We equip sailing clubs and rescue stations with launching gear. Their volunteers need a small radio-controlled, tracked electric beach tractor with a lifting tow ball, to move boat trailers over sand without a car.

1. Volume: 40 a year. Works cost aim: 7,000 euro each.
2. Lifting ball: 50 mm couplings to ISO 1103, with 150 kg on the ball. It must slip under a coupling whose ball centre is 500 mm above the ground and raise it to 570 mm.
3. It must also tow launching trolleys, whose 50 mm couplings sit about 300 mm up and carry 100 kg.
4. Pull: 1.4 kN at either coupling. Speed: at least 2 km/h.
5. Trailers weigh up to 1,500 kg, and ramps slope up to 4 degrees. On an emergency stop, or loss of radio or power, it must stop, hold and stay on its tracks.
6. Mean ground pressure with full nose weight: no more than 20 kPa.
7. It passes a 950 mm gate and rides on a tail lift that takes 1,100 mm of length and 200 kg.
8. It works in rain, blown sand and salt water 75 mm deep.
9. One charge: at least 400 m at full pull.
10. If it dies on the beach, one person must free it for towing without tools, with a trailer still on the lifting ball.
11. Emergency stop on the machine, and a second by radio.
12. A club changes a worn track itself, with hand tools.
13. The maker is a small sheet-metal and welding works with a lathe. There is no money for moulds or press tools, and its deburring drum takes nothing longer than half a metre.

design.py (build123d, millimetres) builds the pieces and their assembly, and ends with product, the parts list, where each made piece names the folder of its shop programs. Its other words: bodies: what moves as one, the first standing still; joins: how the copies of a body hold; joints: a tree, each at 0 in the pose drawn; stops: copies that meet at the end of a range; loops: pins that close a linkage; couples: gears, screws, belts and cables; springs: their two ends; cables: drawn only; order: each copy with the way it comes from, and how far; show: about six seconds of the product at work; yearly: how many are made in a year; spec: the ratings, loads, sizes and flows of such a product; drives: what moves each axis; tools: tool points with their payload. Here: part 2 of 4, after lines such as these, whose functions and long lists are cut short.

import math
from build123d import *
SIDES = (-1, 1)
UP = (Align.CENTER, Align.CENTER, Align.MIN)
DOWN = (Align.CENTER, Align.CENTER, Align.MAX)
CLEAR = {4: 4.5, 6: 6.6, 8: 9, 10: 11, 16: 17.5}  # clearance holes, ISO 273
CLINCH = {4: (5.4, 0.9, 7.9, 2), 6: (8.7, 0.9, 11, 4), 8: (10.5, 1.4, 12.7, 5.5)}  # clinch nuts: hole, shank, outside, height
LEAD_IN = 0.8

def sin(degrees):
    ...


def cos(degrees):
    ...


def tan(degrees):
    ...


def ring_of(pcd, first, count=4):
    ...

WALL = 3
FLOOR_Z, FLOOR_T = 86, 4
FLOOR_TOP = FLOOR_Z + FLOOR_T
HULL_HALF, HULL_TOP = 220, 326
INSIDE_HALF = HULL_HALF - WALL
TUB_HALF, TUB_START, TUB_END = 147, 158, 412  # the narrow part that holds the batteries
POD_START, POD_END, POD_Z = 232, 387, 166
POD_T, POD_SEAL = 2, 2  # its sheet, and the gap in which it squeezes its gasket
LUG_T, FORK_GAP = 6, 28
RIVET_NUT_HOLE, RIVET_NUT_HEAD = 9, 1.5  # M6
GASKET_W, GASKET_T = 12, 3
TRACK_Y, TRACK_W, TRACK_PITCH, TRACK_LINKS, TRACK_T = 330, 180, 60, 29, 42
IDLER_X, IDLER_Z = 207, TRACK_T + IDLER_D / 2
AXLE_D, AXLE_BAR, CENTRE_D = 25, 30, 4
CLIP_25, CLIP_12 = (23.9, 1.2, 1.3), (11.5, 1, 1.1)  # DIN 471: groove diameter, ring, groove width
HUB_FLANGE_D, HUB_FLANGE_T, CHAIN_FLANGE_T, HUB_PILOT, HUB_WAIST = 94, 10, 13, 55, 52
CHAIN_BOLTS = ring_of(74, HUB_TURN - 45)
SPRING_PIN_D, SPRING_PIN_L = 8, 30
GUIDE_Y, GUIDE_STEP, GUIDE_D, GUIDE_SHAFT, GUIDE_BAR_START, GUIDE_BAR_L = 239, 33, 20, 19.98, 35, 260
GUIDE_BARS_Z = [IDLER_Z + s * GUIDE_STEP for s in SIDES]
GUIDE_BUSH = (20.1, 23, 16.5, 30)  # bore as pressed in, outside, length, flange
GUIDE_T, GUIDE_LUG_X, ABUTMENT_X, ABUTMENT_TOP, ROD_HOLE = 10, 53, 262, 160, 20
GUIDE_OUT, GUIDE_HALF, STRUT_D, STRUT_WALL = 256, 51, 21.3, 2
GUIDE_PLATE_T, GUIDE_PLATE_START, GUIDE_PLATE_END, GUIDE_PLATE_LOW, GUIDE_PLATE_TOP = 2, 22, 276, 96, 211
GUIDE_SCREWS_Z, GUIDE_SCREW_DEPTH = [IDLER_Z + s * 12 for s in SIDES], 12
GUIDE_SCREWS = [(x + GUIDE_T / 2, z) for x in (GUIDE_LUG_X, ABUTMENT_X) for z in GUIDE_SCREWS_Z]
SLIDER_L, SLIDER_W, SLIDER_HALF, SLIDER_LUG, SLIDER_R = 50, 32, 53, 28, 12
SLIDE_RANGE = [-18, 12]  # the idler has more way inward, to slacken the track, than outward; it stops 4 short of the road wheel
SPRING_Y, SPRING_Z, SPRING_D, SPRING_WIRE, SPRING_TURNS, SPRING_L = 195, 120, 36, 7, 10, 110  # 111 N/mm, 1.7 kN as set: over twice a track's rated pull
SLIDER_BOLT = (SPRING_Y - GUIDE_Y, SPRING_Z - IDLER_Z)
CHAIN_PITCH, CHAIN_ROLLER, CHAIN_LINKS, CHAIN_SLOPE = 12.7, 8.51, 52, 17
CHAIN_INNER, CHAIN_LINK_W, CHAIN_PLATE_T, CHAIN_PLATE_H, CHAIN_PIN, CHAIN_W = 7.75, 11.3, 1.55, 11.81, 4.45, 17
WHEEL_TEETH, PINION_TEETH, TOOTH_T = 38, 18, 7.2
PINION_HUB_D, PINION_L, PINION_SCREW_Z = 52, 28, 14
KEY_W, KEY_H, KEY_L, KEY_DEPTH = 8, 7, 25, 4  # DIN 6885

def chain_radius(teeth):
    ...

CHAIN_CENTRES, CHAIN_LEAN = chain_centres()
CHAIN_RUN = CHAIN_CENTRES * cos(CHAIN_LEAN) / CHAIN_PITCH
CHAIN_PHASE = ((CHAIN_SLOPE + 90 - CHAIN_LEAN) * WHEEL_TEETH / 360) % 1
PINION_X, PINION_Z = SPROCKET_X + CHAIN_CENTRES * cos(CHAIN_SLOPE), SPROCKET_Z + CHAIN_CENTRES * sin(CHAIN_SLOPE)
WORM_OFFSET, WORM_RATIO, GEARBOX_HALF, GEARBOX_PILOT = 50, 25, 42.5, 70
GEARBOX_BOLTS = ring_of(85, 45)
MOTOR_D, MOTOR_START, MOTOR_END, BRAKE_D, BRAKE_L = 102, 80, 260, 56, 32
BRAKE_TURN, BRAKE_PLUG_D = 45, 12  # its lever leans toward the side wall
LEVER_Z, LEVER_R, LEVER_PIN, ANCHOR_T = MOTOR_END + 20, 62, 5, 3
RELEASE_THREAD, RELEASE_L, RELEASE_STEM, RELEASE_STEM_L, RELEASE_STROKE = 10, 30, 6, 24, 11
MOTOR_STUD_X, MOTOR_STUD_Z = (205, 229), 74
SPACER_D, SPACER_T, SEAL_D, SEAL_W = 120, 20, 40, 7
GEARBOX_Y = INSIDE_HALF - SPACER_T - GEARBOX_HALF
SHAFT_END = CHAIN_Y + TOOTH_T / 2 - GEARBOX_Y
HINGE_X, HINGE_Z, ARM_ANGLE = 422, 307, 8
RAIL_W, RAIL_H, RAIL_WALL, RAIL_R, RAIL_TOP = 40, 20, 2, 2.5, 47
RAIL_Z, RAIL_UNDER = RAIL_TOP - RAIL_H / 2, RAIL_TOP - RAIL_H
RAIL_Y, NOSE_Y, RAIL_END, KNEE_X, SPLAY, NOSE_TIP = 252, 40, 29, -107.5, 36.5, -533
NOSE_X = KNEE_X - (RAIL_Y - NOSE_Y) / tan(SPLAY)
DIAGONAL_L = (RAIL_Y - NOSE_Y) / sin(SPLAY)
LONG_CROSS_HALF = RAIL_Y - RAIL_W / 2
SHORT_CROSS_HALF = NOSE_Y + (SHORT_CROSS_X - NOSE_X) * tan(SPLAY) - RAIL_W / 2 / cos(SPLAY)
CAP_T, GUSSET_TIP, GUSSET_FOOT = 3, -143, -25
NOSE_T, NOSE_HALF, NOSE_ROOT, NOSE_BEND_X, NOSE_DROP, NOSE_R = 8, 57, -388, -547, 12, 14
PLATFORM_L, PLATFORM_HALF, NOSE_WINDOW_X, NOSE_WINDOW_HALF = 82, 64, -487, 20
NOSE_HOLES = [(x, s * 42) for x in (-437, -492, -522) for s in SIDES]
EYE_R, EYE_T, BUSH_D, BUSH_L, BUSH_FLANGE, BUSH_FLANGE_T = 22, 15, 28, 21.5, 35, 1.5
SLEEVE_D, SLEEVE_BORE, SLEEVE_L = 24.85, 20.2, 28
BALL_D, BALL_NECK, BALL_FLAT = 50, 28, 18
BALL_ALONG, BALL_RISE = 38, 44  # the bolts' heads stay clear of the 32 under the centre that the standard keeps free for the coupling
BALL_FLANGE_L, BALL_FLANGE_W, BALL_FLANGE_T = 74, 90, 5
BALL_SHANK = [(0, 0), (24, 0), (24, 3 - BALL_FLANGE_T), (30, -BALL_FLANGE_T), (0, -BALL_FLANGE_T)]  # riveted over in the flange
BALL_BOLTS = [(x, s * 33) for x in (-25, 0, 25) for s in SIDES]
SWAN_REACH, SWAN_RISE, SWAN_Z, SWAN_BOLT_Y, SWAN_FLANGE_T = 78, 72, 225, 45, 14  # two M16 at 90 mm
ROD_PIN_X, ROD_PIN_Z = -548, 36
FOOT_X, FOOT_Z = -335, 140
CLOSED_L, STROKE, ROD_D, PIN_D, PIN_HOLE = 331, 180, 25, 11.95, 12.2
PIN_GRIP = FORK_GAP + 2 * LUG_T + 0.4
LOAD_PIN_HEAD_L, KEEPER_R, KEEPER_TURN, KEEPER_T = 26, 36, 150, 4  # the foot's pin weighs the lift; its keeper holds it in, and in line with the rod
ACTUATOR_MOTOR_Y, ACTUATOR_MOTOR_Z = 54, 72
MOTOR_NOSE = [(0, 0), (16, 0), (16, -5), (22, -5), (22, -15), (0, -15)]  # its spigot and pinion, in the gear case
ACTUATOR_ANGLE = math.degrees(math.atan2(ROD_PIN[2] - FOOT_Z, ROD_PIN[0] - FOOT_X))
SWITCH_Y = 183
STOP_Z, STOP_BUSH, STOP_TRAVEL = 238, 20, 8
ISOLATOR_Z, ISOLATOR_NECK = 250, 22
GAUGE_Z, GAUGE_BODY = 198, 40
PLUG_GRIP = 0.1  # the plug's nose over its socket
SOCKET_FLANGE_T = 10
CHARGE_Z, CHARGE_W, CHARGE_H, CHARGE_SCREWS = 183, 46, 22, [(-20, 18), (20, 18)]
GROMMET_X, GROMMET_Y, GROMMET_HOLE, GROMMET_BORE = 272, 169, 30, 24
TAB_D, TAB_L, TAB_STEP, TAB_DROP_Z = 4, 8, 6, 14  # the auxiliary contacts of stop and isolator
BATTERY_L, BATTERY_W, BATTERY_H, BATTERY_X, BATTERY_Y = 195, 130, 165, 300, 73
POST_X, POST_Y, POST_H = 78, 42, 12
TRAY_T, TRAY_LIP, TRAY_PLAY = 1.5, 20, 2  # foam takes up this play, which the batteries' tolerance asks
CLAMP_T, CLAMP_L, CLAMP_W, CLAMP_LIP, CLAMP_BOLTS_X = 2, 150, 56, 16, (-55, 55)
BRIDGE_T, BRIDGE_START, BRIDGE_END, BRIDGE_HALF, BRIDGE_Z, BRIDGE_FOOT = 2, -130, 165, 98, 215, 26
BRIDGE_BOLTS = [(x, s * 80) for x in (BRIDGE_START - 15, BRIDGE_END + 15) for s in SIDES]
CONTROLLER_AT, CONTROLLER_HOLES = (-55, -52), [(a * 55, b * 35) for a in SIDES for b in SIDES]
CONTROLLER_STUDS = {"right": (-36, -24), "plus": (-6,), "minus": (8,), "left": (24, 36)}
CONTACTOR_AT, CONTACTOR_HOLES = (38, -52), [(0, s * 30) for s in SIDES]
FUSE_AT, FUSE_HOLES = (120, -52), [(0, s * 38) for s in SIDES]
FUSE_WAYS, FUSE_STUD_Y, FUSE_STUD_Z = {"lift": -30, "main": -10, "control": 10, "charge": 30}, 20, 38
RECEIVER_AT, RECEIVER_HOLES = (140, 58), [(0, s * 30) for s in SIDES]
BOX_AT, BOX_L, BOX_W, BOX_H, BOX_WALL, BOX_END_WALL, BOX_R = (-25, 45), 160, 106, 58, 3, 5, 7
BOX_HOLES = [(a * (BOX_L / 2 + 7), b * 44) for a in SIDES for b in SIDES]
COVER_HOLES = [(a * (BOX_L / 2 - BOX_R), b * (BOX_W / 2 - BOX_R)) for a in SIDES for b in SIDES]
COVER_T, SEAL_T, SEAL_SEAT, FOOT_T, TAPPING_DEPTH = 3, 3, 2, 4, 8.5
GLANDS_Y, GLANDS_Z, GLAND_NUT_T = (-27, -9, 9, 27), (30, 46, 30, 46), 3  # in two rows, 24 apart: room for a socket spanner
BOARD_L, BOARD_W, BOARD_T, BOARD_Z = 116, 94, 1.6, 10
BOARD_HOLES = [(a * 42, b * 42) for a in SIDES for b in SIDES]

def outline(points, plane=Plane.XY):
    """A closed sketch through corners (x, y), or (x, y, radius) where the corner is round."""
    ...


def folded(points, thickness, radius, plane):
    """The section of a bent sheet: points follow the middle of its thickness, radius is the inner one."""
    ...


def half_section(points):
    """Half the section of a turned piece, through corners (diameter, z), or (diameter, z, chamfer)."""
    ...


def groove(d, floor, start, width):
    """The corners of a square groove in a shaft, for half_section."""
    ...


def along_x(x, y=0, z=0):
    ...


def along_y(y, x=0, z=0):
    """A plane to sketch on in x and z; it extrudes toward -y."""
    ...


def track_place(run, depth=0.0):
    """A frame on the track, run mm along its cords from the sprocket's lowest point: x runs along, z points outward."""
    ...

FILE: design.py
def guide_holes():
    """The seats of a lug's two bushes, and the holes in its outer edge, tapped M6 for the guide plate."""
    with BuildPart() as holes:
        with Locations([(GUIDE_Y, z) for z in GUIDE_BARS_Z]):
            Cylinder(GUIDE_BUSH[1] / 2, GUIDE_T, align=UP)
        with Locations([along_x(GUIDE_OUT, z, GUIDE_T / 2) for z in GUIDE_SCREWS_Z]):
            Cylinder(6 / 2, GUIDE_SCREW_DEPTH, align=DOWN)
            Cylinder(5 / 2, GUIDE_SCREW_DEPTH + 3, align=DOWN)
    return holes.part


def make_guide_lug():
    top, holes = IDLER_Z + GUIDE_HALF, guide_holes()
    with BuildPart() as lug:
        extrude(outline([(HULL_HALF, FLOOR_Z), (GUIDE_OUT, IDLER_Z - GUIDE_HALF, 10), (GUIDE_OUT, top, 10), (HULL_HALF, top)]), GUIDE_T)
        add(holes, mode=Mode.SUBTRACT)
    return lug.part


def make_abutment():
    """The second guide lug. It reaches in to the tub, and the spring bears on it."""
    top, beside_pod, holes = IDLER_Z + GUIDE_HALF, HULL_HALF + 2, guide_holes()
    with BuildPart() as plate:
        extrude(outline([(TUB_HALF, FLOOR_TOP), (HULL_HALF, FLOOR_TOP), (GUIDE_OUT, IDLER_Z - GUIDE_HALF, 10), (GUIDE_OUT, top, 10), (beside_pod, top, 10),
                         (beside_pod, ABUTMENT_TOP, 2), (INSIDE_HALF, ABUTMENT_TOP), (TUB_HALF, SPRING_Z + SPRING_D / 2)]), GUIDE_T)
        with Locations((SPRING_Y, SPRING_Z)):
            Hole(ROD_HOLE / 2)
        add(holes, mode=Mode.SUBTRACT)
    return plate.part


def make_guide_plate():
    """Keeps the track's sand off the bars."""
    with BuildPart() as plate:
        extrude(outline([(GUIDE_PLATE_START, GUIDE_PLATE_LOW, 8), (GUIDE_PLATE_END, GUIDE_PLATE_LOW, 8), (GUIDE_PLATE_END, GUIDE_PLATE_TOP, 20), (GUIDE_PLATE_START, GUIDE_PLATE_TOP, 8)]), GUIDE_PLATE_T)
        with BuildSketch():
            with Locations((IDLER_X + sum(SLIDE_RANGE) / 2, IDLER_Z)):
                SlotCenterToCenter(SLIDE_RANGE[1] - SLIDE_RANGE[0], AXLE_BAR + 4)
            with Locations(GUIDE_SCREWS):
                Circle(CLEAR[6] / 2)
        extrude(amount=GUIDE_PLATE_T, mode=Mode.SUBTRACT)
    return plate.part


def make_slider():
    """The bars lie along z and the axle along x. The lug reaches through the side wall to the spring's bolt."""
    half, top, tip = SLIDER_W / 2, SLIDER_BOLT[1] + SLIDER_LUG / 2, SLIDER_BOLT[0] - SLIDER_LUG / 2
    corners = [(half, -SLIDER_HALF), (half, SLIDER_HALF), (-half, SLIDER_HALF), (-half, top), (tip, top), (tip, top - SLIDER_LUG + 1), (-half, -SLIDER_HALF)]
    with BuildPart() as slider:
        extrude(outline([(*corner, SLIDER_R) for corner in corners]), SLIDER_L / 2, both=True)
        with Locations([(0, s * GUIDE_STEP) for s in SIDES]):
            Hole(GUIDE_D / 2)
        with Locations(along_x(0)):
            Hole(AXLE_BAR / 2)
        chamfer(slider.edges().filter_by(lambda e: e.geom_type == GeomType.CIRCLE and e.is_closed), LEAD_IN)
        with Locations(SLIDER_BOLT):
            Hole(16 / 2)  # tapped M16
        with Locations([along_y(s * SLIDER_HALF) for s in SIDES]):
            Cylinder(10 / 2, 2 * (SLIDER_HALF - GUIDE_STEP), mode=Mode.SUBTRACT)  # tapped M10, onto the bars
        Cylinder(10 / 2, SLIDER_L, mode=Mode.SUBTRACT)  # and onto the axle, from both faces, so that it serves either side
    return slider.part


def make_guide_bar():
    with BuildPart() as bar:
        revolve(half_section([(0, 0), (GUIDE_SHAFT, 0, 1), (GUIDE_SHAFT, GUIDE_BAR_L, 1), (0, GUIDE_BAR_L)]))
    return bar.part


def flanged_bush(bore, outside, length, flange):
    """Its flange stands on z = 0."""
    with BuildPart() as bush:
        revolve(half_section([(bore, BUSH_FLANGE_T, 0.4), (flange, BUSH_FLANGE_T), (flange, 0), (outside + 0.06, 0), (outside + 0.06, BUSH_FLANGE_T - length, 0.7), (bore, BUSH_FLANGE_T - length)]))
    return bush.part


def make_guide_bush():
    return flanged_bush(*GUIDE_BUSH)


def make_tension_spring():
    mean, lead, half = (SPRING_D - SPRING_WIRE) / 2, SPRING_L / (SPRING_TURNS + 1), SPRING_WIRE / 2 + 0.2
    with BuildPart() as spring:
        with BuildLine(mode=Mode.PRIVATE) as turn:
            Helix(lead, lead, mean)
        with BuildSketch(Plane(turn.line @ 0, z_dir=turn.line % 0), mode=Mode.PRIVATE) as wire:
            Circle(SPRING_WIRE / 2)
        coil = Solid.sweep(wire.sketch.face(), turn.wire(), is_frenet=True)
        add([coil.moved(Location((0, 0, lead * (k + 0.5)))) for k in range(SPRING_TURNS)])
        for z in (0, SPRING_L - SPRING_WIRE + 1):  # the closed and ground end turns
            revolve(outline([(mean - half, z, 1), (mean + half, z, 1), (mean + half, z + SPRING_WIRE - 1, 2), (mean - half, z + SPRING_WIRE - 1, 2)], Plane.XZ))
    return spring.part


# ---------------------------------------------------------------- drives


def chain_teeth(teeth):
    """The outline of an 08B wheel, with a tooth gap along +x."""
    pitch_r, seat, flank = chain_radius(teeth), 0.505 * CHAIN_ROLLER, 0.12 * CHAIN_ROLLER * (teeth + 2)
    half = 70 - 45 / teeth
    end, centre = Vector(pitch_r - seat * cos(half), seat * sin(half)), Vector(pitch_r - (seat + flank) * cos(half), (seat + flank) * sin(half))
    tip_r = pitch_r + 0.22 * CHAIN_PITCH
    turn = math.atan2(centre.Y, centre.X) - math.acos((centre.length**2 + tip_r**2 - flank**2) / (2 * centre.length * tip_r))
    tip = Vector(tip_r * math.cos(turn), tip_r * math.sin(turn))
    on = centre + ((end + tip) / 2 - centre).normalized() * flank
    with BuildSketch() as wheel:
        with BuildLine():
            for k in range(teeth):
                def at(p, side=1, step=k):
                    return Vector(p.X, side * p.Y).rotate(Axis.Z, step * 360 / teeth)
                ThreePointArc(at(tip, -1), at(on, -1), at(end, -1))
                ThreePointArc(at(end, -1), at(Vector(pitch_r - seat, 0)), at(end))
                ThreePointArc(at(end), at(on), at(tip))
                Line(at(tip), at(tip, -1, k + 1))
        make_face()
    return wheel.sketch


def make_chain_wheel():
    with BuildPart() as wheel:
        extrude(chain_teeth(WHEEL_TEETH), TOOTH_T / 2, both=True)
        Hole(HUB_PILOT / 2 + 0.05)
        with Locations(CHAIN_BOLTS):
            Hole(CLEAR[10] / 2)
    return wheel.part


def make_chain_pinion():
    with BuildPart() as pinion:
        extrude(chain_teeth(PINION_TEETH), TOOTH_T / 2, both=True)
        Cylinder(PINION_HUB_D / 2, PINION_L - TOOTH_T / 2, align=UP)
        Hole(AXLE_D / 2)
        Box(AXLE_D / 2 + KEY_H - KEY_DEPTH + 0.3, KEY_W, 3 * PINION_L, align=(Align.MIN, Align.CENTER, Align.CENTER), mode=Mode.SUBTRACT)
        with Locations(along_x(0, 0, PINION_SCREW_Z)):
            Cylinder(6 / 2, PINION_HUB_D, align=UP, mode=Mode.SUBTRACT)  # tapped M6
    return pinion.part


def chain_pins():
    """The pins step by one pitch, clockwise from the top of the large wheel, whose axis is the origin."""
    large, small, wrap = chain_radius(WHEEL_TEETH), chain_radius(PINION_TEETH), PINION_TEETH * (0.5 - CHAIN_LEAN / 180)
    pins = []
    for k in range(CHAIN_LINKS):
        s = k + CHAIN_PHASE
        if s < CHAIN_RUN:
            pins.append(Vector(s * CHAIN_PITCH, large).rotate(Axis.Z, -CHAIN_LEAN))
        elif s < CHAIN_RUN + wrap:
            pins.append(Vector(CHAIN_CENTRES, 0) + Vector(0, small).rotate(Axis.Z, -CHAIN_LEAN - (s - CHAIN_RUN) * 360 / PINION_TEETH))
        elif s < 2 * CHAIN_RUN + wrap:
            pins.append(Vector((2 * CHAIN_RUN + wrap - s) * CHAIN_PITCH, -large).rotate(Axis.Z, CHAIN_LEAN))
        else:
            pins.append(Vector(0, -large).rotate(Axis.Z, CHAIN_LEAN - (s - 2 * CHAIN_RUN - wrap) * 360 / WHEEL_TEETH))
    return pins


def make_chain():
    pins = chain_pins()
    links = [Location((p + q) / 2, (0, 0, math.degrees(math.atan2(q.Y - p.Y, q.X - p.X)))) for p, q in zip(pins, pins[1:] + pins[:1])]
    with BuildPart() as chain:
        with Locations(pins):
            Cylinder(CHAIN_PIN / 2, CHAIN_W)
            Cylinder(CHAIN_ROLLER / 2, CHAIN_INNER)
        for row, start, end in ((links[::2], CHAIN_INNER / 2, CHAIN_LINK_W / 2), (links[1::2], CHAIN_LINK_W / 2 + 0.1, CHAIN_LINK_W / 2 + 0.1 + CHAIN_PLATE_T)):
            with BuildSketch(Plane.XY.offset(start), Plane.XY.offset(-end)):
                with Locations(row):
                    SlotCenterToCenter(CHAIN_PITCH, CHAIN_PLATE_H)
            extrude(amount=end - start)
    return chain.part


def make_gearbox_case():
    with BuildPart() as case:
        extrude(outline([(-60, -60, 10), (60, -60, 10), (60, 84, 10), (-60, 84, 10)], along_y(36)), 72)
        with Locations([(s * 60, 0, -12) for s in SIDES], (0, 0, -60)):
            Box(16, 50, 16, mode=Mode.SUBTRACT)  # between the feet
        with Locations([(0, y, 84) for y in (-20, -10, 0, 10, 20)]):
            Box(90, 5, 16, mode=Mode.SUBTRACT)  # cooling ribs
        with Locations(along_y(0)):
            Cylinder(50, 2 * GEARBOX_HALF)
            Cylinder(GEARBOX_PILOT / 2, 2 * GEARBOX_HALF + 5)
        with Locations(along_x(MOTOR_START, 0, WORM_OFFSET)):
            Cylinder(33, MOTOR_START - 55, align=DOWN)
            Cylinder(MOTOR_D / 2 + 1.5, 10, align=DOWN)
            Cylinder(20.2 / 2, MOTOR_START + 52, align=DOWN, mode=Mode.SUBTRACT)
        with Locations(along_x(0, 0, WORM_OFFSET)):
            Cylinder(17, 76, mode=Mode.SUBTRACT)  # oil room round the worm
        with Locations(along_y(0)):
            Cylinder(46, 44, mode=Mode.SUBTRACT)  # and round its wheel
            Cylinder(40.2 / 2, 100, mode=Mode.SUBTRACT)
        with Locations([along_y(s * GEARBOX_HALF, x, z) for s in SIDES for x, z in GEARBOX_BOLTS]):
            Cylinder(8 / 2, 2 * 16, mode=Mode.SUBTRACT)  # tapped M8
    return case.part


def make_gearbox_output():
    """Worm wheel and output shaft, along z."""
    face = GEARBOX_HALF + 2.5
    with BuildPart() as output:
        revolve(half_section([(0, -face), (40, -face), (40, -21.8), (50, -21.8), (50, -11), (80, -11), (80, 11), (50, 11), (50, 21.8), (40, 21.8), (40, face),
                              (AXLE_D, face), (AXLE_D, SHAFT_END, 1), (8, SHAFT_END), (6, SHAFT_END - 8), (0, SHAFT_END - 8)]))
        with BuildSketch(along_x(AXLE_D / 2 - KEY_DEPTH, 0, SHAFT_END - 1.5 - KEY_L / 2)):
            SlotOverall(KEY_L, KEY_W, rotation=90)
        extrude(amount=KEY_H, mode=Mode.SUBTRACT)
    return output.part


def make_motor_armature():
    """Worm, laminations with their windings, commutator and brake disc, along z."""
    stack, brake = MOTOR_START + 32, MOTOR_END + 6
    with BuildPart() as armature:
        revolve(half_section([(0, -50), (19.8, -50), (19.8, -30), (16, -30), (16, -22), (19.6, -22), (19.6, 22), (16, 22), (16, 30), (19.8, 30), (19.8, stack - 16),
                              (56, stack - 16, 5), (56, stack), (70, stack), (70, stack + 84), (56, stack + 84), (56, stack + 100, 5), (36, stack + 100), (36, stack + 126),
                              (19.8, stack + 126), (19.8, brake), (38, brake), (38, brake + 5), (8, brake + 5), (8, brake + 18), (0, brake + 18)]))
    return armature.part


def make_motor_stator():
    """Can, magnets, end shields and terminals, along z; the terminals point along +y."""
    stack = MOTOR_START + 32
    with BuildPart() as stator:
        revolve(half_section([(20, MOTOR_START), (MOTOR_D, MOTOR_START), (MOTOR_D, MOTOR_END, 2), (20, MOTOR_END), (20, MOTOR_END - 12), (92, MOTOR_END - 12), (92, stack + 90),
                              (71.4, stack + 90), (71.4, stack - 6), (92, stack - 6), (92, MOTOR_START + 10), (20, MOTOR_START + 10)]))
        with Locations((0, 56, sum(MOTOR_STUD_X) / 2)):
            Box(36, 18, 50)
        with Locations([along_y(MOTOR_STUD_Z + 3, 0, z) for z in MOTOR_STUD_X]):
            Cylinder(5, 12, align=UP)
        with Locations([along_x(s * 34, 0, stack + 113) for s in SIDES]):
            Box(10, 16, 31.4)  # brushes in their holders
    return stator.part


def make_motor_brake():
    """Along z; the anchor of the release cable points along +y."""
    start, end = MOTOR_END, MOTOR_END + BRAKE_L
    with BuildPart() as brake:
        revolve(half_section([(24, start), (BRAKE_D, start), (BRAKE_D, end, 2), (BRAKE_PLUG_D, end), (BRAKE_PLUG_D, end + BRAKE_PLUG_D, 1), (0, end + BRAKE_PLUG_D),
                              (0, start + 26), (10, start + 26), (10, start + 11.2), (42, start + 11.2), (42, start + 5.8), (24, start + 5.8)]))
        extrude(outline([(-12, 20), (12, 20), (7, LEVER_R + 7, 5), (-7, LEVER_R + 7, 5)], Plane.XY.offset(start)), ANCHOR_T)
        with Locations((0, LEVER_R, start)):
            Cylinder(1, ANCHOR_T, align=UP, mode=Mode.SUBTRACT)
        with Locations([along_x(s * BRAKE_D / 2, 0, LEVER_Z) for s in SIDES]):
            Cylinder(LEVER_PIN / 2, 8)
    return brake.part


def make_brake_lever():
    """A yoke that lifts the brake's pressure plate off its disc."""
    side, top, strip = BRAKE_D / 2 + 1.5, BRAKE_D / 2 + 4, 10
    with BuildPart() as lever:
        extrude(folded([(-side, -strip / 2), (-side, top), (side, top), (side, -strip / 2)], 2.5, 8, Plane.XY.offset(LEVER_Z - strip / 2)), strip)
        extrude(outline([(-5, top), (5, top), (5, LEVER_R + 5, 3), (-5, LEVER_R + 5, 3)], Plane.XY.offset(LEVER_Z)), 1.5, both=True)
        with Locations(along_x(0, 0, LEVER_Z)):
            Cylinder(LEVER_PIN / 2 + 0.05, 2 * BRAKE_D, mode=Mode.SUBTRACT)
    return lever.part


def make_release_sleeve():
    """Its flange stands on z = 0."""
    bore = RELEASE_STEM + 0.1
    with BuildPart() as sleeve:
        revolve(half_section([(bore, 5), (16, 5, 0.8), (16, 0), (RELEASE_THREAD, 0), (RELEASE_THREAD, -RELEASE_L, 0.6), (2, -RELEASE_L), (2, -RELEASE_STEM_L), (bore, -RELEASE_STEM_L)]))
    return sleeve.part


def make_release_knob():
    with BuildPart() as knob:
        revolve(half_section([(0, -RELEASE_STEM_L), (RELEASE_STEM, -RELEASE_STEM_L), (RELEASE_STEM, 8), (12, 8), (12, 18), (26, 20, 1.5), (26, 28, 2), (0, 28)]))
    return knob.part


def make_gearbox_spacer():
    with BuildPart() as spacer:
        revolve(half_section([(GEARBOX_PILOT + 0.1, 0, 0.5), (SPACER_D, 0, LEAD_IN), (SPACER_D, SPACER_T, LEAD_IN), (SEAL_D, SPACER_T, 0.5), (SEAL_D, SPACER_T - SEAL_W - 0.5),
                              (30, SPACER_T - SEAL_W - 0.5), (30, 3.5), (GEARBOX_PILOT + 0.1, 3.5)]))
        with Locations(GEARBOX_BOLTS):
            Hole(CLEAR[8] / 2)
    return spacer.part


def make_shaft_seal():
    with BuildPart() as seal:
        revolve(half_section([(28, 0), (SEAL_D, 0, 0.5), (SEAL_D, SEAL_W, 0.5), (36, SEAL_W), (36, 2), (29.2, 2), (30, 6), (28.2, 6.6), (AXLE_D, 5), (27.8, 2), (AXLE_D, 0.7), (AXLE_D, 0.3)]))
    return seal.part


def make_key():
    with BuildPart() as key:
        with BuildSketch():
            SlotOverall(KEY_L, KEY_W)
        extrude(amount=KEY_H)
    return key.part


# ---------------------------------------------------------------- arm


def rail(start, end, start_mitre=0.0, end_mitre=0.0):
    """A length of 40 x 20 tube along x."""
    with BuildPart() as tube:
        with BuildSketch(along_x(start - RAIL_W)):
            RectangleRounded(RAIL_W, RAIL_H, RAIL_R)
            RectangleRounded(RAIL_W - 2 * RAIL_WALL, RAIL_H - 2 * RAIL_WALL, RAIL_R - RAIL_WALL, mode=Mode.SUBTRACT)
        extrude(amount=end - start + 2 * RAIL_W)
        split(bisect_by=Plane((start, 0, 0), z_dir=(1, -tan(start_mitre), 0)))
        split(bisect_by=Plane((end, 0, 0), z_dir=(-1, tan(end_mitre), 0)))
    return tube.part


RAIL_CUTS = {"hinge": (0, RAIL_END - KNEE_X, -SPLAY / 2, 0), "diagonal": (0, DIAGONAL_L, SPLAY / 2, SPLAY / 2), "nose": (0, NOSE_X - NOSE_TIP, 0, -SPLAY / 2),
             "long": (-LONG_CROSS_HALF, LONG_CROSS_HALF, 0, 0), "short": (-SHORT_CROSS_HALF, SHORT_CROSS_HALF, SPLAY, -SPLAY)}


def make_hinge_rail():
    return rail(*RAIL_CUTS["hinge"])


def make_diagonal_rail():
    return rail(*RAIL_CUTS["diagonal"])


def make_nose_rail():
    return rail(*RAIL_CUTS["nose"])


def make_long_cross_member():
    return rail(*RAIL_CUTS["long"])


def make_short_cross_member():
    return rail(*RAIL_CUTS["short"])


# The underside of the ball's platform, from the end of the bend
PLATFORM = Location((NOSE_BEND_X, 0, RAIL_TOP - NOSE_R), (0, -NOSE_DROP, 0)) * Location((0, 0, NOSE_R))


def make_nose_plate():
    root = [(NOSE_ROOT, NOSE_HALF, 3), (NOSE_BEND_X, NOSE_HALF), (NOSE_BEND_X, NOSE_WINDOW_HALF), (NOSE_WINDOW_X, NOSE_WINDOW_HALF, 3)]
    tip = [(-12, NOSE_WINDOW_HALF, 3), (0, NOSE_WINDOW_HALF), (0, NOSE_HALF), (-8, NOSE_HALF, 10), (-22, PLATFORM_HALF, 10), (-PLATFORM_L, PLATFORM_HALF, 16)]
    with BuildPart() as plate:
        extrude(outline(root + [(p[0], -p[1], *p[2:]) for p in root[::-1]], Plane.XY.offset(RAIL_TOP)), NOSE_T)
        with BuildSketch(along_x(NOSE_BEND_X, 0, RAIL_TOP + NOSE_T / 2)):
            with Locations([(s * (NOSE_HALF + NOSE_WINDOW_HALF) / 2, 0) for s in SIDES]):
                Rectangle(NOSE_HALF - NOSE_WINDOW_HALF, NOSE_T)
        revolve(axis=Axis((NOSE_BEND_X, 0, RAIL_TOP - NOSE_R), (0, -1, 0)), revolution_arc=NOSE_DROP)
        extrude(outline(tip + [(p[0], -p[1], *p[2:]) for p in tip[::-1]], Plane(PLATFORM)), NOSE_T)
        with Locations([PLATFORM * Location((x - BALL_ALONG, y)) for x, y in BALL_BOLTS]):
            Cylinder(8 / 2, NOSE_T, align=UP, mode=Mode.SUBTRACT)  # tapped M8 right through
        with Locations([(x, y, RAIL_TOP) for x, y in NOSE_HOLES]):
            Cylinder(3, NOSE_T, align=UP, mode=Mode.SUBTRACT)
    return plate.part


def make_nose_lug():
    crest = NOSE_BEND_X - NOSE_R * tan(NOSE_DROP / 2)
    tip = (crest - 52, RAIL_TOP - 52 * tan(NOSE_DROP))
    with BuildPart() as lug:
        extrude(outline([(NOSE_WINDOW_X - 8, RAIL_UNDER + 3), (NOSE_WINDOW_X - 8, RAIL_TOP), (crest, RAIL_TOP, NOSE_R), tip, (tip[0], tip[1] - 3), (ROD_PIN_X, ROD_PIN_Z - 14, 30)]), LUG_T)
        with Locations((ROD_PIN_X, ROD_PIN_Z)):
            Hole(PIN_HOLE / 2)
    return lug.part


def make_nose_cap():
    with BuildPart() as cap:
        with BuildSketch():
            RectangleRounded(RAIL_W - 1, RAIL_H - 1, RAIL_R - 0.5)
        extrude(amount=CAP_T)
    return cap.part


def make_hinge_gusset():
    with BuildPart() as gusset:
        extrude(outline([(RAIL_END, RAIL_UNDER), (GUSSET_TIP, RAIL_UNDER), (GUSSET_TIP, RAIL_UNDER - 8, 3), (-5, GUSSET_FOOT, 20), (RAIL_END, GUSSET_FOOT)]), LUG_T)
        Hole(BUSH_D / 2)
    return gusset.part


def make_rail_end_plate():
    half = RAIL_W / 2
    with BuildPart() as plate:
        extrude(outline([(-half, RAIL_TOP, RAIL_R), (-half, GUSSET_FOOT), (1, GUSSET_FOOT, 3), (half, 0, 10), (half, RAIL_TOP, RAIL_R)]), CAP_T)
    return plate.part


def make_hinge_eye():
    """A thick lug on the gusset's outer face, in the corner between rail and end plate."""
    with BuildPart() as eye:
        extrude(outline([(-EYE_R, RAIL_UNDER), (-EYE_R, -EYE_R, EYE_R), (RAIL_END, -EYE_R), (RAIL_END, RAIL_UNDER)]), EYE_T)
        Hole(BUSH_D / 2)
    return eye.part


def make_hinge_bush():
    return flanged_bush(AXLE_D, BUSH_D, BUSH_L, BUSH_FLANGE)


def make_hinge_sleeve():
    with BuildPart() as sleeve:
        revolve(half_section([(SLEEVE_BORE, 0), (SLEEVE_D, 0, 0.4), (SLEEVE_D, SLEEVE_L, 0.4), (SLEEVE_BORE, SLEEVE_L)]))
    return sleeve.part


def ball_head(centre):
    """Half the section of a 50 mm ball with its flat top, and its neck down to z = 0."""
    r, neck = BALL_D / 2, BALL_NECK / 2
    top, under = centre + math.sqrt(r**2 - (BALL_FLAT / 2) ** 2), centre - math.sqrt(r**2 - neck**2)
    with BuildSketch(Plane.XZ) as half:
        with BuildLine():
            Polyline((BALL_FLAT / 2, top), (0, top), (0, 0), (neck + 3, 0))
            RadiusArc((neck + 3, 0), (neck, 3), 3)
            Line((neck, 3), (neck, under))
            ThreePointArc((neck, under), (r, centre), (BALL_FLAT / 2, top))
        make_face()
    return half.sketch


def make_arm_ball():
    with BuildPart() as ball:
        revolve(ball_head(BALL_RISE - BALL_FLANGE_T))
        revolve(half_section(BALL_SHANK))
    return ball.part


def make_arm_ball_flange():
    with BuildPart() as flange:
        with BuildSketch():
            RectangleRounded(BALL_FLANGE_L, BALL_FLANGE_W, 11)
        extrude(amount=BALL_FLANGE_T)
        fillet(flange.edges().group_by(Axis.Z)[-1], 1)
        with Locations(BALL_BOLTS):
            Hole(CLEAR[8] / 2)
        revolve(Pos(0, 0, BALL_FLANGE_T) * half_section(BALL_SHANK), mode=Mode.SUBTRACT)
    return flange.part


def make_swan_neck_ball():
    """The flange's back lies on x = 0, with its bolts at z = 0."""
    collar = SWAN_RISE - 36
    stations = [(-SWAN_REACH, collar, 0, 35, 35, 12), (-SWAN_REACH + 3, collar - 14, 22, 37, 34, 9), (-SWAN_REACH + 14, collar - 28, 52, 42, 33, 7),
                (-SWAN_REACH + 36, 0.5, 80, 46, 34, 7), (-SWAN_FLANGE_T + 2, 0, 90, 50, 42, 8)]  # x, z, lean, depth, width, corner
    with BuildPart() as neck:
        for x, z, lean, depth, width, corner in stations:
            with BuildSketch(Plane(Location((x, 0, z), (0, -lean, 0)))):
                RectangleRounded(depth, width, corner)
        loft()
        revolve(Pos(-SWAN_REACH, 0, collar) * ball_head(SWAN_RISE - collar), Axis((-SWAN_REACH, 0, 0), (0, 0, 1)))
        with BuildSketch(along_x(0)):
            RectangleRounded(2 * SWAN_BOLT_Y + 38, 56, 18)
            with Locations([(s * SWAN_BOLT_Y, 0) for s in SIDES]):
                Circle(17 / 2, mode=Mode.SUBTRACT)
        extrude(amount=-SWAN_FLANGE_T)
    return neck.part


def make_actuator_housing():
    """The rear pin lies along y at the origin, and the tube points along z."""
    gears, tube, cap, top = 24, ACTUATOR_MOTOR_Z, 248, 262
    with BuildPart() as housing:
        with BuildSketch(Plane.XY.offset(gears)):
            with Locations((0, ACTUATOR_MOTOR_Y / 2)):
                SlotCenterToCenter(ACTUATOR_MOTOR_Y, 56, rotation=90)
        extrude(amount=tube - gears)
        fillet(housing.edges().group_by(Axis.Z)[0] + housing.edges().group_by(Axis.Z)[-1], 3)
        Box(ROD_D + 1, FORK_GAP - 1, gears, align=UP)
        with Locations(along_y(0)):
            Cylinder((ROD_D + 1) / 2, FORK_GAP - 1)
            Cylinder(PIN_HOLE / 2, FORK_GAP, mode=Mode.SUBTRACT)
        with BuildSketch(Plane.XY.offset(tube)):
            RectangleRounded(40, 42, 9)
            with GridLocations(0, 42, 1, 2):
                with GridLocations(10, 0, 2, 1):
                    Rectangle(3, 3, mode=Mode.SUBTRACT)  # flutes of the extruded tube
        extrude(amount=cap - tube)
        extrude(outline([(21.5, -21.5, 13), (21.5, 21.5, 13), (-20, 21.5, 8), (-31, 9, 5), (-31, -9, 5), (-20, -21.5, 8)], Plane.XY.offset(cap)), top - cap)
        with Locations((0, 0, top)):
            Cylinder(ROD_D / 2 + 3.5, 3, align=UP)  # wiper
            with Locations((-24, 0), (-14, 15), (-14, -15)):
                Cylinder(3, 2.5, align=UP)  # the cap's screws
        with Locations((0, 0, gears + 5)):
            Cylinder(ROD_D / 2 + 0.1, top, align=UP, mode=Mode.SUBTRACT)
            Cylinder(14 / 2, top - 2 * gears, align=UP)  # lead screw
        revolve(Pos(0, ACTUATOR_MOTOR_Y, tube) * half_section(MOTOR_NOSE), Axis((0, ACTUATOR_MOTOR_Y, 0), (0, 0, 1)), mode=Mode.SUBTRACT)
    return housing.part


def make_actuator_motor():
    with BuildPart() as motor:
        with Locations((0, ACTUATOR_MOTOR_Y, ACTUATOR_MOTOR_Z)):
            Cylinder(25, 105, align=UP)
            fillet(motor.edges().group_by(Axis.Z)[-1], 4)
            Cylinder(7, 113, align=UP)  # gland
        revolve(Pos(0, ACTUATOR_MOTOR_Y, ACTUATOR_MOTOR_Z) * half_section(MOTOR_NOSE), Axis((0, ACTUATOR_MOTOR_Y, 0), (0, 0, 1)))
    return motor.part


def make_actuator_rod():
    """The front pin lies along y at the origin."""
    length = CLOSED_L - 30
    with BuildPart() as rod:
        Cylinder(ROD_D / 2, length, align=DOWN)
        with Locations(along_y(0)):
            Cylinder(ROD_D / 2 - 0.5, FORK_GAP - 1)
            Cylinder(PIN_HOLE / 2, FORK_GAP, mode=Mode.SUBTRACT)
        with Locations((0, 0, -length)):
            Cylinder(14.4 / 2, length - 30, align=UP, mode=Mode.SUBTRACT)
    return rod.part


def make_actuator_pin():
    end = PIN_GRIP + CLIP_12[2] + 2.5
    with BuildPart() as pin:
        revolve(half_section([(0, -1), (6, -4), (17, -4, 1), (17, 0), (PIN_D, 0), *groove(PIN_D, CLIP_12[0], PIN_GRIP, CLIP_12[2]), (PIN_D, end, LEAD_IN), (0, end)]))
    return pin.part


def make_load_pin():
    """The head holds its amplifier and gland; the keeper points along +x."""
    with BuildPart() as pin:
        revolve(half_section([(0, -LOAD_PIN_HEAD_L), (8, -LOAD_PIN_HEAD_L, 1), (8, -18), (20, -18, 1), (20, 0), (PIN_D, 0), (PIN_D, PIN_GRIP + 2, 1), (0, PIN_GRIP + 2)]))
        with BuildSketch():
            with Locations((KEEPER_R / 2, 0)):
                SlotCenterToCenter(KEEPER_R, 14)
            with Locations((KEEPER_R, 0)):
                Circle(CLEAR[6] / 2, mode=Mode.SUBTRACT)
        extrude(amount=-KEEPER_T)
    return pin.part

# ---------------------------------------------------------------- batteries and electrics


def make_battery():
    with BuildPart() as battery:
        Box(BATTERY_L, BATTERY_W, BATTERY_H, align=UP)
        fillet(battery.edges().filter_by(Axis.Z) + battery.edges().group_by(Axis.Z)[0], 4)
        extrude(folded([(-60, BATTERY_H - 1), (-55, BATTERY_H + 22), (55, BATTERY_H + 22), (60, BATTERY_H - 1)], 3, 8, along_y(10)), 20)  # carrying strap
        with Locations([(s * POST_X, POST_Y, BATTERY_H) for s in SIDES]):
            Cylinder(9, POST_H - 4, align=UP)
            Cylinder(5.5, POST_H + 2, align=UP)  # M6 terminal screws
    return battery.part


def make_battery_tray():
    margin = TRAY_PLAY + TRAY_T / 2
    x, y, z = BATTERY_L / 2 + margin, BATTERY_Y + BATTERY_W / 2 + margin, TRAY_T / 2
    flat = 1.5 * TRAY_T
    with BuildPart() as tray:
        extrude(folded([(-x, TRAY_LIP), (-x, z), (x, z), (x, TRAY_LIP)], TRAY_T, TRAY_T, along_y(y - flat)), 2 * (y - flat))
        extrude(folded([(-y, TRAY_LIP), (-y, z), (y, z), (y, TRAY_LIP)], TRAY_T, TRAY_T, along_x(flat - x)), 2 * (x - flat))
        with BuildSketch():
            with Locations([(x, 0) for x in CLAMP_BOLTS_X]):
                Circle(CLINCH[8][0] / 2)
            with Locations([(0, s * BATTERY_Y) for s in SIDES]):
                RectangleRounded(BATTERY_L - 50, BATTERY_W - 50, 10)
        extrude(amount=TRAY_T, mode=Mode.SUBTRACT)
    return tray.part


def make_tray_lining():
    length, width = BATTERY_L + 2 * TRAY_PLAY, 2 * (BATTERY_Y + TRAY_PLAY) + BATTERY_W
    with BuildPart() as lining:
        with BuildSketch():
            RectangleRounded(length, width, GASKET_T + 1)
            RectangleRounded(length - 2 * GASKET_T, width - 2 * GASKET_T, 1, mode=Mode.SUBTRACT)
        extrude(amount=-GASKET_W)
    return lining.part


def make_battery_spacer():
    with BuildPart() as spacer:
        Box(80, 20, 20, align=UP)
    return spacer.part


def make_battery_clamp():
    y, z = (CLAMP_W - CLAMP_T) / 2, CLAMP_T / 2
    with BuildPart() as clamp:
        extrude(folded([(-y, CLAMP_LIP), (-y, z), (y, z), (y, CLAMP_LIP)], CLAMP_T, CLAMP_T, along_x(-CLAMP_L / 2)), CLAMP_L)
        with Locations([(x, 0) for x in CLAMP_BOLTS_X]):
            Hole(CLEAR[8] / 2)
    return clamp.part


def on_bridge(at, holes):
    return [(at[0] + x, at[1] + y) for x, y in holes]


BRIDGE_SCREWS = (on_bridge(CONTROLLER_AT, CONTROLLER_HOLES) + on_bridge(CONTACTOR_AT, CONTACTOR_HOLES) + on_bridge(FUSE_AT, FUSE_HOLES)
                 + on_bridge(RECEIVER_AT, RECEIVER_HOLES) + on_bridge(BOX_AT, BOX_HOLES))


def make_electrics_bridge():
    low, high, start, end = FLOOR_TOP + BRIDGE_T / 2, BRIDGE_Z - BRIDGE_T / 2, BRIDGE_START + BRIDGE_T / 2, BRIDGE_END - BRIDGE_T / 2
    with BuildPart() as bridge:
        extrude(folded([(BRIDGE_START - BRIDGE_FOOT, low), (start, low), (start, high), (end, high), (end, low), (BRIDGE_END + BRIDGE_FOOT, low)],
                       BRIDGE_T, BRIDGE_T, along_y(BRIDGE_HALF)), 2 * BRIDGE_HALF)
        with BuildSketch(along_x(BRIDGE_START, 0, (low + high) / 2)):
            RectangleRounded(2 * BRIDGE_HALF - 50, high - low - 44, 12)
        extrude(amount=BRIDGE_END - BRIDGE_START, mode=Mode.SUBTRACT)
        with Locations(BRIDGE_BOLTS):
            Hole(5 / 2, 2 * BRIDGE_Z)  # with room for the scatter of the bends
        with Locations(BRIDGE_SCREWS):
            Hole(CLINCH[4][0] / 2, 2 * BRIDGE_Z)
    return bridge.part


def make_motor_controller():
    with BuildPart() as controller:
        with BuildSketch():
            RectangleRounded(122, 84, 4)
            with Locations(CONTROLLER_HOLES):
                Circle(CLEAR[4] / 2, mode=Mode.SUBTRACT)
        extrude(amount=FOOT_T)
        Box(96, 84, 34, align=UP)
        with Locations([(x, 18, 34) for x in range(-40, 41, 8)]):
            Box(3, 48, 10, align=UP)  # fins
        with Locations([(x, -28, 34) for row in CONTROLLER_STUDS.values() for x in row]):
            Cylinder(4.5, 14, align=UP)
        with Locations((-52, 0, 20)):
            Box(8, 16, 10)  # signal plug
    return controller.part


def make_contactor():
    with BuildPart() as contactor:
        with BuildSketch():
            SlotCenterToCenter(60, 16, rotation=90)
            with Locations(CONTACTOR_HOLES):
                Circle(CLEAR[4] / 2, mode=Mode.SUBTRACT)
        extrude(amount=FOOT_T)
        Cylinder(21, 48, align=UP)
        with Locations([(s * 11, 0, 48) for s in SIDES]):
            Cylinder(5, 14, align=UP)
        with Locations((21, 8, 16)):
            Box(12, 12, 10)  # the coil's plug
    return contactor.part


def make_fuse_holder():
    with BuildPart() as holder:
        with BuildSketch():
            RectangleRounded(84, 88, 6)
            with Locations(FUSE_HOLES):
                Circle(CLEAR[4] / 2, mode=Mode.SUBTRACT)
        extrude(amount=FOOT_T)
        Box(82, 60, 22, align=UP)
        with Locations((FUSE_WAYS["control"], -FUSE_STUD_Y, 22)):
            Box(FUSE_WAYS["charge"] - FUSE_WAYS["main"] + 14, 14, 2, align=UP)  # the bar that feeds all but the lift's breaker
        with Locations([(x, 0, 22) for x in FUSE_WAYS.values()]):
            Box(14, 18, 9, align=UP)  # the fuse and the three breakers
            with Locations([(0, s * FUSE_STUD_Y) for s in SIDES]):
                Cylinder(5, FUSE_STUD_Z - 22, align=UP)
    return holder.part


def make_receiver():
    with BuildPart() as receiver:
        with BuildSketch():
            RectangleRounded(20, 70, 5)
            with Locations(RECEIVER_HOLES):
                Circle(CLEAR[4] / 2, mode=Mode.SUBTRACT)
        extrude(amount=FOOT_T)
        with BuildSketch():
            RectangleRounded(30, 46, 3)
        extrude(amount=22)
    return receiver.part


def box_room(plane):
    """The inside of the control box, less its four corner posts."""
    x, y, post_x, post_y = BOX_L / 2 - BOX_END_WALL, BOX_W / 2 - BOX_WALL, BOX_L / 2 - 2 * BOX_R, BOX_W / 2 - 2 * BOX_R
    corner = [(x, post_y, 1), (post_x, post_y, 5), (post_x, y, 1)]
    half = corner + [(-a, b, r) for a, b, r in corner[::-1]]
    return outline(half + [(-a, -b, r) for a, b, r in half], plane)


def make_control_box():
    with BuildPart() as box:
        with BuildSketch():
            RectangleRounded(BOX_L, BOX_W, BOX_R)
        extrude(amount=BOX_H)
        with BuildSketch():
            with Locations([(x - math.copysign(6, x), y) for x, y in BOX_HOLES]):
                SlotCenterToCenter(12, 11)
            with Locations(BOX_HOLES):
                Circle(CLEAR[4] / 2, mode=Mode.SUBTRACT)
        extrude(amount=FOOT_T)
        extrude(box_room(Plane.XY.offset(BOX_WALL)), BOX_H, mode=Mode.SUBTRACT)
        with Locations(BOARD_HOLES):
            Cylinder(3.6, BOARD_Z, align=UP)
        with Locations([(x, y, BOX_H) for x, y in COVER_HOLES]):
            Cylinder(3.6, SEAL_SEAT, align=UP)  # the cover seats on these, and squeezes its foam gasket by a third
        with Locations([(x, y, BOARD_Z) for x, y in BOARD_HOLES], [(x, y, BOX_H + SEAL_SEAT) for x, y in COVER_HOLES]):
            Cylinder(2.3 / 2, TAPPING_DEPTH, align=DOWN, mode=Mode.SUBTRACT)  # for 2.9 tapping screws
        with Locations([along_x(0, y, z) for y, z in zip(GLANDS_Y, GLANDS_Z)]):
            Cylinder(12.4 / 2, BOX_L, mode=Mode.SUBTRACT)  # for M12 glands
    return box.part


def make_box_gasket():
    with BuildPart() as gasket:
        with BuildSketch():
            RectangleRounded(BOX_L, BOX_W, BOX_R)
            with Locations(COVER_HOLES):
                Circle(3.8, mode=Mode.SUBTRACT)
        extrude(amount=SEAL_T)
        extrude(box_room(Plane.XY), SEAL_T, mode=Mode.SUBTRACT)
    return gasket.part


def make_box_cover():
    with BuildPart() as cover:
        with BuildSketch():
            RectangleRounded(BOX_L, BOX_W, BOX_R)
        extrude(amount=COVER_T)
        with Locations(COVER_HOLES):
            Hole(4 / 2)  # the nylon box grows more than its cover
    return cover.part


def make_control_board():
    with BuildPart() as board:
        with BuildSketch():
            RectangleRounded(BOARD_L, BOARD_W, 2)
            with Locations(BOARD_HOLES):
                Circle(3.2 / 2, mode=Mode.SUBTRACT)
        extrude(amount=BOARD_T)
    return board.part


def make_aerial():
    with BuildPart() as aerial:
        with BuildSketch():
            RectangleRounded(56, 18, 3)
        extrude(amount=3)
        chamfer(aerial.edges().group_by(Axis.Z)[-1], 1)
    return aerial.part


# Panel switches: the pod's outer face lies on z = 0, and y points up


def make_stop_switch():
    with BuildPart() as switch:
        with BuildSketch(Plane.XY.offset(-POD_T)):
            RectangleRounded(52, 54, 6)
        extrude(amount=-46)
        with Locations([(s * 13, 0, -POD_T - 46) for s in SIDES]):
            Cylinder(5, 14, align=DOWN)
        with Locations([(s * TAB_STEP, -TAB_DROP_Z, -POD_T - 46) for s in SIDES]):
            Cylinder(TAB_D / 2, TAB_L, align=DOWN)
        with Locations((0, 0, -POD_T)):
            Cylinder(STOP_BUSH / 2, 9, align=UP)
        with Locations((0, 0, -30)):
            Cylinder(3.1, 50, align=UP, mode=Mode.SUBTRACT)
    return switch.part


def make_stop_knob():
    with BuildPart() as knob:
        revolve(outline([(0, -30 + STOP_TRAVEL), (3, -30 + STOP_TRAVEL), (3, 16), (6.5, 16), (6.5, 28, 2), (20, 28, 3), (20, 44, 10), (0, 49)], Plane.XZ))
    return knob.part


def panel_nut(thread, outside, height):
    with BuildPart() as nut:
        revolve(half_section([(thread, 0), (outside, 0), (outside, height, 0.8), (thread, height)]))
        with PolarLocations(outside / 2, 6):
            Cylinder(1.2, height, align=UP, mode=Mode.SUBTRACT)  # for a hook spanner
    return nut.part


def make_stop_nut():
    return panel_nut(STOP_BUSH, 30, 4)


def make_isolator():
    with BuildPart() as isolator:
        revolve(half_section([(0, -POD_T - 36), (42, -POD_T - 36, 2), (42, -POD_T), (ISOLATOR_NECK, -POD_T), (ISOLATOR_NECK, 29, 1), (10.2, 29), (10.2, 4), (0, 4)]))
        with Locations([(s * 11, 0, -POD_T - 36) for s in SIDES]):
            Cylinder(5, 14, align=DOWN)
        with Locations([(s * TAB_STEP, -TAB_DROP_Z, -POD_T - 36) for s in SIDES]):
            Cylinder(TAB_D / 2, TAB_L, align=DOWN)
    return isolator.part


def make_isolator_nut():
    return panel_nut(ISOLATOR_NECK, 30, 5)


KEY_EYE, KEY_RING_R = (-4.5, 50), 11  # below the isolator's axis, and out from the pod


def make_isolator_key():
    with BuildPart() as key:
        with Locations((0, 0, 4)):
            Cylinder(5, 34, align=UP)
        with BuildSketch(along_x(0, 0, 45)):
            RectangleRounded(17, 27, 4)
            with Locations((KEY_EYE[0], KEY_EYE[1] - 45)):
                Circle(2.2, mode=Mode.SUBTRACT)
        extrude(amount=3, both=True)
    return key.part


def make_key_ring():
    with BuildPart() as ring:
        Torus(KEY_RING_R, 0.8)
    return ring.part


def make_spare_key_head():
    with BuildPart() as head:
        extrude(outline([(-13, -17, 3), (13, -17, 3), (13, 5, 7), (-13, 5, 7)]), 2, both=True)
        Hole(2.2)
    return head.part


def make_spare_key_blade():
    with BuildPart() as blade:
        extrude(outline([(-6, -17), (6, -17), (6, -24), (3.5, -26), (3.5, -46), (0, -50), (-3.5, -46), (-2, -41), (-3.5, -37), (-2, -32), (-3.5, -26), (-6, -24)]), 1, both=True)
    return blade.part


def make_key_tag():
    with BuildPart() as tag:
        extrude(outline([(-14, -62, 2), (14, -62, 2), (14, -10, 2), (6, 6, 3), (-6, 6, 3), (-14, -10, 2)]), 1)
        Hole(2.5)
    return tag.part


def make_battery_gauge():
    with BuildPart() as gauge:
        revolve(half_section([(0, -28), (GAUGE_BODY, -28, 1), (GAUGE_BODY, 0), (47, 0), (47, 8, 2), (38, 8), (37, 6), (0, 6)]))
    return gauge.part


def make_gauge_nut():
    return panel_nut(GAUGE_BODY, 49, 6)


def make_charging_socket():
    with BuildPart() as socket:
        with BuildSketch(Plane.XY.offset(-30)):
            RectangleRounded(CHARGE_W, CHARGE_H, 2)
        extrude(amount=36)
        with BuildSketch(Plane.XY.offset(-POD_T)):
            with Locations((0, 6)):
                RectangleRounded(CHARGE_W + 10, CHARGE_H + 14, 3)
            with Locations(CHARGE_SCREWS):
                Circle(4 / 2, mode=Mode.SUBTRACT)  # tapped M4
        extrude(amount=-SOCKET_FLANGE_T)
        with Locations((0, 0, 6)):
            Box(CHARGE_W - 6, CHARGE_H - 6, 16, align=DOWN, mode=Mode.SUBTRACT)
    return socket.part


def make_charging_plug():
    with BuildPart() as plug:
        with Locations((0, 0, 6)):
            Box(CHARGE_W - 6, CHARGE_H - 6 + PLUG_GRIP, 16, align=DOWN)
        for start, end, less in ((6, 27, 0), (27, 39, 8), (39, 45, 0)):
            with BuildSketch(Plane.XY.offset(start)):
                RectangleRounded(CHARGE_W - less, CHARGE_H - less, 2 + less / 4)
            extrude(amount=end - start)
    return plug.part


def make_plug_handle():
    seat = CHARGE_H / 2
    plan = [(16, 6, 2), (16, 40, 10), (6, 62, 6), (30, 70, 4), (30, 82, 5)]
    with BuildPart() as handle:
        extrude(outline([(seat, 6), (seat + 11, 6), (seat + 11, 28, 8), (seat + 22, 52, 12), (seat + 22, 82, 3), (seat + 13, 82, 3), (seat + 13, 54, 8), (seat, 27)], along_x(0)), 30, both=True)
        extrude(outline(plan + [(-x, z, r) for x, z, r in plan[::-1]], along_y(60)), 60, mode=Mode.INTERSECT)
        extrude(outline([(-9, 14, 2), (9, 14, 2), (9, 38, 3), (0, 55, 2), (-9, 38, 3)], along_y(60)), 60, mode=Mode.SUBTRACT)
    return handle.part


# ---------------------------------------------------------------- standard parts

HEXAGON = {6: (10, 4, 5.2, 7.2), 8: (13, 5.3, 6.8, 9.2), 10: (16, 6.4, 8.4, 11.4), 16: (24, 10, 14.8, 19.6), 20: (30, 12.5, 18, 24)}  # across flats, head, nut, lock nut
SOCKET = {4: (7, 3), 6: (10, 5), 10: (16, 8)}  # head, key
WASHER = {4: (4.3, 9, 0.8), 6: (6.4, 12, 1.6), 8: (8.4, 16, 1.6), 16: (17, 30, 3), 20: (21, 37, 3)}


def hexagon(flats, height):
    corner = flats / cos(30)
    with BuildPart() as prism:
        with BuildSketch():
            RegularPolygon(corner / 2, 6)
        extrude(amount=height)
        revolve(half_section([(0, 0), (corner + 1, 0), (corner + 1, height - (corner + 1 - 0.96 * flats) / 2 * tan(30)), (0.96 * flats, height), (0, height)]), mode=Mode.INTERSECT)
    return prism.part


def shank(d, length):
    return half_section([(0, 0), (d, 0), (d, -length, min(0.6, 0.12 * d)), (0, -length)])


def key_socket(flats, z):
    return outline(ring_of(flats / cos(30), 0, 6), Plane.XY.offset(z))


def make_hex_bolt(d, length):
    head = hexagon(*HEXAGON[d][:2])
    with BuildPart() as bolt:
        add(head)
        revolve(shank(d, length))
    return bolt.part


def make_cap_screw(d, length):
    head, key = SOCKET[d]
    with BuildPart() as screw:
        revolve(half_section([(0, 0), (head, 0), (head, d, d / 10), (0, d)]))
        revolve(shank(d, length))
        extrude(key_socket(key, d), -0.55 * d, mode=Mode.SUBTRACT)
    return screw.part


def make_button_screw(d, length):
    head, height, key = {6: (10.5, 3.3, 4)}[d]
    with BuildPart() as screw:
        with BuildSketch(Plane.XZ):
            with BuildLine():
                Polyline((0.2 * head, height), (0, height), (0, 0), (head / 2, 0), (head / 2, 0.15 * height))
                RadiusArc((head / 2, 0.15 * height), (0.2 * head, height), -0.55 * head)
            make_face()
        revolve()
        revolve(shank(d, length))
        extrude(key_socket(key * 0.95, height), -0.6 * height, mode=Mode.SUBTRACT)
    return screw.part


def make_set_screw(d, length):
    with BuildPart() as screw:
        revolve(shank(d, length))
        extrude(key_socket(d / 2, 0), -0.45 * d, mode=Mode.SUBTRACT)
    return screw.part


def make_thumb_screw(d, length):
    head, height, grooves = {6: (24, 5, 69)}[d]
    with BuildPart() as screw:
        revolve(half_section([(0, 0), (head, 0, 0.6), (head, height, 0.6), (0, height)]))
        with PolarLocations(head / 2, grooves):
            Box(0.6, 0.6, height, rotation=(0, 0, 45), align=UP, mode=Mode.SUBTRACT)  # straight knurl
        revolve(shank(d, length))
    return screw.part


def make_tapping_screw(length):
    with BuildPart() as screw:
        revolve(half_section([(0, -length), (0.6, -length), (2.9, 2.3 - length), (2.9, 0), (5.5, 0), (5.5, 2.4, 1), (0, 2.4)]))
        with Locations([Location((0, 0, 2.4), (0, 0, turn)) for turn in (0, 90)]):
            Box(2.8, 0.6, 2.4, mode=Mode.SUBTRACT)
    return screw.part


def make_nut(d, height=None, lock=False):
    flats, _, plain, locking = HEXAGON[d]
    body = hexagon(flats, height or plain)
    with BuildPart() as nut:
        add(body)
        if lock:
            revolve(half_section([(0, plain), (0.94 * flats, plain), (0.94 * flats, locking, 0.07 * flats), (0, locking)]))
        Hole(d / 2)
    return nut.part


def make_ring(bore, outside, thickness):
    with BuildPart() as ring:
        Cylinder(outside / 2, thickness, align=UP)
        Hole(bore / 2)
    return ring.part


def make_o_ring(bore, cord):
    with BuildPart() as ring:
        Torus((bore + cord) / 2, cord / 2)
    return ring.part


def make_inner_ring(bearing):
    bore, _, width, over = bearing
    return make_ring(bore, over, width)


def make_outer_ring(bearing):
    """With its balls and seals."""
    _, outside, width, over = bearing
    lip = (over + outside) / 2 + (outside - over) / 4
    with BuildPart() as ring:
        revolve(half_section([(over + 0.2, 0.3), (lip, 0.3), (lip, 0), (outside, 0, 0.3), (outside, width, 0.3), (lip, width), (lip, width - 0.3), (over + 0.2, width - 0.3)]))
    return ring.part


def make_circlip(clip, back, lug, gap):
    inner, eye = clip[0] / 2, 0.45 * lug
    with BuildPart() as ring:
        with BuildSketch():
            with Locations((0, 0.2 * back)):
                Circle(inner + 0.8 * back)
            with Locations((0, -0.6 * inner)):
                Rectangle(gap + 2 * lug, inner + lug, align=(Align.CENTER, Align.MAX))
            Circle(inner + lug, mode=Mode.INTERSECT)
            Circle(inner, mode=Mode.SUBTRACT)
            Rectangle(gap, inner + 2 * lug, align=(Align.CENTER, Align.MAX), mode=Mode.SUBTRACT)
            with Locations([(s * (gap + lug) / 2, -math.sqrt((inner + lug / 2) ** 2 - ((gap + lug) / 2) ** 2)) for s in SIDES]):
                Circle(eye / 2, mode=Mode.SUBTRACT)  # for the pliers
        extrude(amount=clip[1])
    return ring.part


def make_spring_pin():
    with BuildPart() as pin:
        revolve(half_section([(5, 0), (SPRING_PIN_D, 0, 0.6), (SPRING_PIN_D, SPRING_PIN_L, 0.6), (5, SPRING_PIN_L)]))
        Box(SPRING_PIN_D, 0.8, SPRING_PIN_L, align=(Align.MIN, Align.CENTER, Align.MIN), mode=Mode.SUBTRACT)
    return pin.part


def make_rivet_nut():
    with BuildPart() as nut:
        revolve(half_section([(7.2, RIVET_NUT_HEAD), (13, RIVET_NUT_HEAD), (13, 0), (8.9, 0), (8.9, -14, 0.4), (6, -14), (6, -7.5), (7.2, -7.5)]))
    return nut.part


def make_clinch_nut(d):
    hole, depth, outside, height = CLINCH[d]
    with BuildPart() as nut:
        revolve(half_section([(d, -depth), (hole, -depth), (hole, 0), (outside, 0), (outside, height), (d, height)]))
    return nut.part


def make_grommet():
    half = [(GROMMET_BORE / 2, 2, 0.4), (GROMMET_HOLE / 2 + 2.5, 2, 0.8), (GROMMET_HOLE / 2 + 2.5, 0, 0.8), (GROMMET_HOLE / 2, 0)]
    with BuildPart() as grommet:
        revolve(outline(half + [(p[0], -WALL - POD_T - p[1], *p[2:]) for p in half[::-1]], Plane.XZ))
    return grommet.part


def make_gland_nut():
    flats = hexagon(15, GLAND_NUT_T)
    with BuildPart() as nut:
        add(flats)
        Hole(12 / 2)
    return nut.part


def make_gland():
    flats = hexagon(15, 3.5)
    with BuildPart() as gland:
        add(flats)
        revolve(half_section([(0, -8), (12, -8), (12, 5.5), (16.7, 5.5), (16.7, 22, 2.3), (0, 22)]))
        Hole(6.5 / 2)
    return gland.part


# ---------------------------------------------------------------- where the pieces go


def facing(at, way, across=None):
    """A place whose z points along way."""
    return Plane(at, x_dir=across or ((0, 1, 0) if way[0] else (1, 0, 0)), z_dir=way).location


def outward(s, x, y, z):
    return facing((x, s * y, z), (0, s, 0))


def inward(s, x, y, z):
    return facing((x, s * y, z), (0, -s, 0))


def upright(s, y, thickness, x=0, z=0):
    """For a plate sketched in x and z, whose inner face lies y from the middle."""
    return along_y(y + thickness if s > 0 else -y, x, z).location


def turned(s, x, y, z, angle, way=1):
    """On an axle, with z outward (way 1) or inward (-1), and x at that angle above the level."""
    return facing((x, s * y, z), (0, s * way, 0), (cos(angle), 0, sin(angle)))


def rail_place(s, x, y, angle):
    return ARM * Location((0, 0, RAIL_Z), (0 if s > 0 else 180, 0, 0)) * Location((x, y, 0), (0, 0, angle))


def panel(s, z, out=0):
    return along_x(POD_END + out, s * SWITCH_Y, z).location


def across(s, x, thickness, y=0, z=0):
    """For a plate sketched in y and z as on the left side, whose face toward the ball end lies at x."""
    return facing((x + thickness * (s < 0), s * y, z), (s, 0, 0), (0, s, 0))


def motor_place(s):
    return along_x(PINION_X, s * GEARBOX_Y, PINION_Z + WORM_OFFSET).location


def brake_place(s):
    return motor_place(s) * Rot(0, 0, -s * BRAKE_TURN)


def ball_end(x, y, z):
    """With z toward the ball end."""
    return facing((x, y, z), (-1, 0, 0))


def deck(at, z=0):
    return Location((*at, BRIDGE_Z + z))


ARM = Location((HINGE_X, 0, HINGE_Z), (0, ARM_ANGLE, 0))
BALL_SEAT = ARM * PLATFORM * Location((-BALL_ALONG, 0, NOSE_T))
ACTUATOR = Location((FOOT_X, 0, FOOT_Z), (0, 90 - ACTUATOR_ANGLE, 0))
KEY_HOOK = Location((POD_END + KEY_EYE[1], -SWITCH_Y, ISOLATOR_Z + KEY_EYE[0] - 0.9))
SPARE_KEY = KEY_HOOK * Location((0, -0.6, -2 * KEY_RING_R - 1), (90, 0, 0))
FORK_HALF = FORK_GAP / 2 + LUG_T
IDLER_WINDOW = track_place(15.5 * TRACK_PITCH).position  # a key reaches the idler's set screw through this window of the track
